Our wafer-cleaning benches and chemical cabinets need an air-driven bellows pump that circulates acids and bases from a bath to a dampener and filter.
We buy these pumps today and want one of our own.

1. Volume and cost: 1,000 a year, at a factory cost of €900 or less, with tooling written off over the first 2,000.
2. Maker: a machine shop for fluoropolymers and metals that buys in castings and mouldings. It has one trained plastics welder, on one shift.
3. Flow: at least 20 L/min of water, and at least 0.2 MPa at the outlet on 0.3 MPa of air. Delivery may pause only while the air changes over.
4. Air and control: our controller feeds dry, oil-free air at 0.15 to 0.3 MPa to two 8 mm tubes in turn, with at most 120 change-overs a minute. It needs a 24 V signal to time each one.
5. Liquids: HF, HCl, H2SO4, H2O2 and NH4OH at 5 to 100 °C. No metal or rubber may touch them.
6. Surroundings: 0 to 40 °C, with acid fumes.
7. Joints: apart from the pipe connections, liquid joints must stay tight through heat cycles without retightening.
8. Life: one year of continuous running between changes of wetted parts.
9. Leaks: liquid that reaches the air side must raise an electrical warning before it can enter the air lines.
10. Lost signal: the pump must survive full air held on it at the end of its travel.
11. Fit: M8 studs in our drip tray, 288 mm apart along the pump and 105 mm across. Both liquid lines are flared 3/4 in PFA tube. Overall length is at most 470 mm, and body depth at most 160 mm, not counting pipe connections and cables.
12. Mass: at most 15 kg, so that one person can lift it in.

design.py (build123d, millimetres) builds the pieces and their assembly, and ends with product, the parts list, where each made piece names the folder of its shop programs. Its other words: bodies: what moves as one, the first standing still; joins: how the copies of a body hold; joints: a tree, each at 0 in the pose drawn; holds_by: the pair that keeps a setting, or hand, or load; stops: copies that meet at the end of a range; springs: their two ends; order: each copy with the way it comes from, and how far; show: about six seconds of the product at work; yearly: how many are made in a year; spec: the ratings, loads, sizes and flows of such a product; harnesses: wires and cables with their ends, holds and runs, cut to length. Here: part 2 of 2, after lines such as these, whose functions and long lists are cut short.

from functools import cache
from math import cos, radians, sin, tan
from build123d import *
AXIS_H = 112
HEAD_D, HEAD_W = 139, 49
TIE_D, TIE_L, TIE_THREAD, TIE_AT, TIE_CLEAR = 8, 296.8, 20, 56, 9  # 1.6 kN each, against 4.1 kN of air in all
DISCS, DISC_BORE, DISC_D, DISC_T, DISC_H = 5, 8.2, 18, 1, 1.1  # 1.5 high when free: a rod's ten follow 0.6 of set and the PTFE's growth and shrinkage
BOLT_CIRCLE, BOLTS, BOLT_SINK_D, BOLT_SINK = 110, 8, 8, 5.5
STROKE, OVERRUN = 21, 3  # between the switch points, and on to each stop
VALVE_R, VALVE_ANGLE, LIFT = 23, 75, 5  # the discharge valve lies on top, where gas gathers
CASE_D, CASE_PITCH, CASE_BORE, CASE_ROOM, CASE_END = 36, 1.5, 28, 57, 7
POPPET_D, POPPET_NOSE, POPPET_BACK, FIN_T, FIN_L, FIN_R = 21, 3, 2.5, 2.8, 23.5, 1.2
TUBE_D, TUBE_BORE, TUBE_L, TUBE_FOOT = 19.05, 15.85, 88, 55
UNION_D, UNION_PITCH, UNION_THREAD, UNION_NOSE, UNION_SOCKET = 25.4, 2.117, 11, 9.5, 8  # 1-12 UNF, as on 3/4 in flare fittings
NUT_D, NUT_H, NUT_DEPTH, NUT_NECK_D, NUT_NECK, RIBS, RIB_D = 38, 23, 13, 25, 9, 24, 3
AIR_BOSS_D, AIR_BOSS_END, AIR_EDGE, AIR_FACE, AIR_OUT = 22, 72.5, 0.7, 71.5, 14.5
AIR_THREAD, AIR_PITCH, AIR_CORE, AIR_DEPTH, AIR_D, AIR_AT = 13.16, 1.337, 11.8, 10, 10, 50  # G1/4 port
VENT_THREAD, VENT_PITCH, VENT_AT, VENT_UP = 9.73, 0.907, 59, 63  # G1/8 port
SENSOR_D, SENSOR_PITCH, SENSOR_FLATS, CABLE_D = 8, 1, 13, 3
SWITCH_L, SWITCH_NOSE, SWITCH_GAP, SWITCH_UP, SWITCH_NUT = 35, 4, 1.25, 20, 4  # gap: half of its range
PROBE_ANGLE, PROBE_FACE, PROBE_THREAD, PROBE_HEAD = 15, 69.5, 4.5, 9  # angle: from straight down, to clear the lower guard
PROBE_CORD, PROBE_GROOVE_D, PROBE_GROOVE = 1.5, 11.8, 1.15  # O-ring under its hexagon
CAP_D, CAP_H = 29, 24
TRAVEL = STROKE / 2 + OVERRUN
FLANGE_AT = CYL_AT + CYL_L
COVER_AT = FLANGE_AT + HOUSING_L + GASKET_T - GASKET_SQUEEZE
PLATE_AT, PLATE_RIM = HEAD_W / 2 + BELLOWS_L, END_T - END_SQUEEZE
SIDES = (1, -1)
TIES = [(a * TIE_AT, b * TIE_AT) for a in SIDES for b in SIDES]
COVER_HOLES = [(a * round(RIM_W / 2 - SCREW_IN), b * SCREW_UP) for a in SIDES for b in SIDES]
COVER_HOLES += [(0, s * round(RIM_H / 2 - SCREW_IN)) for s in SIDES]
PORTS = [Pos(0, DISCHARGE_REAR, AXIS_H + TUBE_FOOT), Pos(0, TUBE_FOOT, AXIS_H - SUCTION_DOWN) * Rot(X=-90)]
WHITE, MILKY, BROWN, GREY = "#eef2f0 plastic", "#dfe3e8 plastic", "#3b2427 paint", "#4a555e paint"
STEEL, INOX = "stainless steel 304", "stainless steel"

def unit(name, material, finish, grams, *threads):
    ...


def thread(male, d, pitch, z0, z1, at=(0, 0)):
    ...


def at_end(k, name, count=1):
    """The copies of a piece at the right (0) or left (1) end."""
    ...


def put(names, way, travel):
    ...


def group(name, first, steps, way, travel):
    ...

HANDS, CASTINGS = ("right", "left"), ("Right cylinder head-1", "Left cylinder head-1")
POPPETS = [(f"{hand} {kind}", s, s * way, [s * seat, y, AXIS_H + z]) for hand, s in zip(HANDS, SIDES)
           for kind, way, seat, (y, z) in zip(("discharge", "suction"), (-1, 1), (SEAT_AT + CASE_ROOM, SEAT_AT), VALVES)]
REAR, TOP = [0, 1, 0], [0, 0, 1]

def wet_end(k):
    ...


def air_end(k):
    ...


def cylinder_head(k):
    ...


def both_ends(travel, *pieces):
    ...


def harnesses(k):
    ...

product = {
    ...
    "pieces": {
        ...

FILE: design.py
        "Sensor O-ring": {"bought": f"ORING {SENSOR_D}x{PROBE_CORD}", "material": "rubber FKM"},
        "Proximity switch": unit("inductive sensor M8 x 1, non-flush, 2.5 mm, PNP 24 V, IP67, with 2 m cable", STEEL, INOX, 12,
                                 thread(True, SENSOR_D, SENSOR_PITCH, SWITCH_NOSE, SWITCH_L)),
        "Switch nut": {"bought": "ISO4035 M8x1", "finish": INOX},
        "Switch washer": unit("ptfe washer M8, 8.4 x 18 x 1.6", "PTFE", WHITE, 0.7),
        "Leak sensor": unit("two-electrode leak probe M8 x 1, 24 V, 10 bar, with 2 m cable", "PVDF", WHITE, 5,
                            thread(True, SENSOR_D, SENSOR_PITCH, 0, -PROBE_THREAD)),
        "Flare fitting": unit("flare adapter, PFA, 3/4 in tube, 1-12 UNF, weld socket", "PFA", MILKY, 13, thread(True, UNION_D, UNION_PITCH, 0, UNION_THREAD)),
        "Fitting nut": unit("flare nut, PFA, 3/4 in tube, 1-12 UNF", "PFA", MILKY, 42, thread(False, UNION_D, UNION_PITCH, 0, NUT_DEPTH)),
        "Air fitting": unit("push-in pneumatic fitting G1/4, 8 mm tube, straight, 10 bar", "stainless steel 316", INOX, 22, thread(True, AIR_THREAD, AIR_PITCH, 0, -7)),
        "Vent elbow": unit("compression elbow G1/8, 6 mm tube, PFA", "PFA", MILKY, 10, thread(True, VENT_THREAD, VENT_PITCH, 0, -5)),
    },
    "bodies": {
        "frame": ["Centre head-1"],
        "slider": [copy for k in (0, 1) for name, count in (
            ("Shaft plate", 1), ("Backing ring half", 2), ("Plate lock washer", BOLTS), ("Plate screw", BOLTS), ("Shaft", 1), ("Shaft screw", 1),
            ("Yoke", 1), ("Yoke washer", 1), ("Yoke nut", 1), ("Link rod", 1), ("Link lock washer", 2), ("Link screw", 2)) for copy in at_end(k, name, count)],
        **{f"{name} poppet": [f"Poppet-{n}"] for n, (name, *_) in enumerate(POPPETS, 1)},
    },
    "joins": [join for k in (0, 1) for join in (
        [f"Liquid tube-{k + 1}", "Centre head-1", "weld"],  # heat-fused
        [f"Flare fitting-{k + 1}", f"Liquid tube-{k + 1}", "weld"],
        [f"Bellows-{k + 1}", "Centre head-1", "weld"],  # all round with PFA rod, so the acid's seal needs no clamp
        *[[case, "Centre head-1", "weld"] for case in at_end(k, "Valve case", 2)],  # screwed home, then locked by a bead
        *[[bush, CASTINGS[k], "press"] for bush in at_end(k, "Guide bush") + at_end(k, "Link bush", 2)])],
    "joints": [
        {"name": "stroke", "type": "slide", "on": "frame", "moves": "slider", "at": [0, 0, AXIS_H], "axis": [1, 0, 0], "range": [-TRAVEL, TRAVEL], "holds_by": "load"},
        *[{"name": name, "type": "slide", "on": "frame", "moves": f"{name} poppet", "at": seat, "axis": [way, 0, 0], "range": [0, LIFT]}
          for name, _, way, seat in POPPETS],
    ],
    "stops": [
        *[{"joint": "stroke", "at": s * TRAVEL, "between": [f"Shaft plate-{k + 1}", CASTINGS[k]]} for k, s in enumerate(SIDES)],
        *[{"joint": name, "at": lift, "between": [f"Poppet-{n}", wall]} for n, (name, s, way, _) in enumerate(POPPETS, 1)
          for lift, wall in zip((0, LIFT), ["Centre head-1", f"Valve case-{n}"][::s * way])],
    ],
    "springs": [
        # The bellows are slack at mid-stroke and resist either way with 24 N/mm
        *[{"copy": f"Bellows-{k + 1}", "from": ["frame", [s * HEAD_W / 2, 0, AXIS_H]], "to": ["slider", [s * PLATE_AT, 0, AXIS_H]]} for k, s in enumerate(SIDES)],
        # Each valve spring is drawn free, and so reaches into its poppet by its preload
        *[{"copy": f"Valve spring-{n}", "from": ["frame", [x + way * CASE_ROOM, y, z]], "to": [f"{name} poppet", [x + way * FIN_L, y, z]]}
          for n, (name, _, way, (x, y, z)) in enumerate(POPPETS, 1)],
    ],
    "harnesses": harnesses(0) + harnesses(1),
    "order": [
        {"put": ["Centre head-1"]},
        *[put([f"{name}-{k + 1}"], way, 40) for name in ("Liquid tube", "Flare fitting") for k, way in enumerate((TOP, REAR))],
        *wet_end(0), *wet_end(1), *air_end(0), *air_end(1), *cylinder_head(0),
        *[step for n in (1, 2) for step in group(f"guard {n}", [f"Link guard-{n}"], [
            put([f"Guard O-ring-{n + 2 * k}"], [s, 0, 0], 10) for k, s in enumerate(SIDES)], [-1, 0, 0], 260)],
        *cylinder_head(1),
        *[put([f"Rod sleeve-{n}"], [0, y / TIE_AT, 0], 30) for n, (y, _) in enumerate(TIES, 1)],
        put(at_end(0, "Tie rod", 4), [1, 0, 0], 300),
        *both_ends(15, ("Tie washer", 4)),
        *[put(at_end(n, "Disc spring", 4), [SIDES[n % 2], 0, 0], 15) for n in range(2 * DISCS)],
        *both_ends(12, ("Cap nut", 4)),
        put(at_end(0, "Link rod", 2), [1, 0, 0], 370),
        *both_ends(50, ("Yoke", 1), ("Link lock washer", 2), ("Link screw", 2), ("Yoke washer", 1), ("Yoke nut", 1),
                   ("Cover gasket", 1), ("Cover", 1), ("Cover screw", len(COVER_HOLES))),
        put(["Fitting nut-1"], TOP, 30), put(["Fitting nut-2", "Vent elbow-1"], REAR, 30),
    ],
    "show": [step for way in (1, -1, 1, -1) for step in (
        {"move": {name: LIFT * (opens == way) for name, _, opens, _ in POPPETS}, "seconds": 0.2},
        {"move": {"stroke": way * STROKE / 2}, "seconds": 1.3})],
    "spec": {
        "size": [2 * (COVER_AT + CAP_H), None, None],
        "bar": 3, "range_c": [5, 100], "celsius": [0, 40], "volts": 24,
        "meets": ["HF", "HCl", "H2SO4", "H2O2", "NH4OH"],
        "wetted": ["Centre head-1", *[copy for name, count in (("Bellows", 2), ("Liquid tube", 2), ("Flare fitting", 2), ("Valve case", 4), ("Poppet", 4), ("Valve spring", 4))
                                      for copy in at_end(0, name, count)]],
        "mates": [[CASTINGS[k], "G1/4", [s * (FLANGE_AT + AIR_OUT), AIR_FACE, AXIS_H], REAR] for k, s in enumerate(SIDES)]
        + [[f"Flare fitting-{n}", "flare 3/4"] for n in (1, 2)],
        # 3 bar gives 2560 N; rated is what the folds (510 N) and the seals (40 N) leave of it at the switch points
        "work": [{"drive": "stroke", "by": "fluid", "out": "stroke", "travel": STROKE, "newtons": 2000, "rated": 2010}],
        "loads": [{"joint": "stroke", "newtons": 2650}, *[{"in": copy, "bar": 3} for copy in ("Cylinder-1", "Cylinder-2", "Liquid tube-1")]],
        "flows": [{"of": "acid", "bar": 3, "in": (PORTS[1] * Pos(Z=TUBE_L)).position, "out": (PORTS[0] * Pos(Z=TUBE_L)).position,
                   "open": {f"{hand} suction": LIFT, f"{hand} discharge": LIFT}, "shut": {f"{hand} suction": 0, f"{hand} discharge": 0}} for hand in HANDS]
        + [{"of": "air", "bar": 3, "in": [s * (FLANGE_AT + AIR_OUT), AIR_FACE + AIR_DEPTH, AXIS_H], "out": [s * FLANGE_AT, -AIR_AT, AXIS_H], "bore": 5}
           for s in SIDES],
    },
}
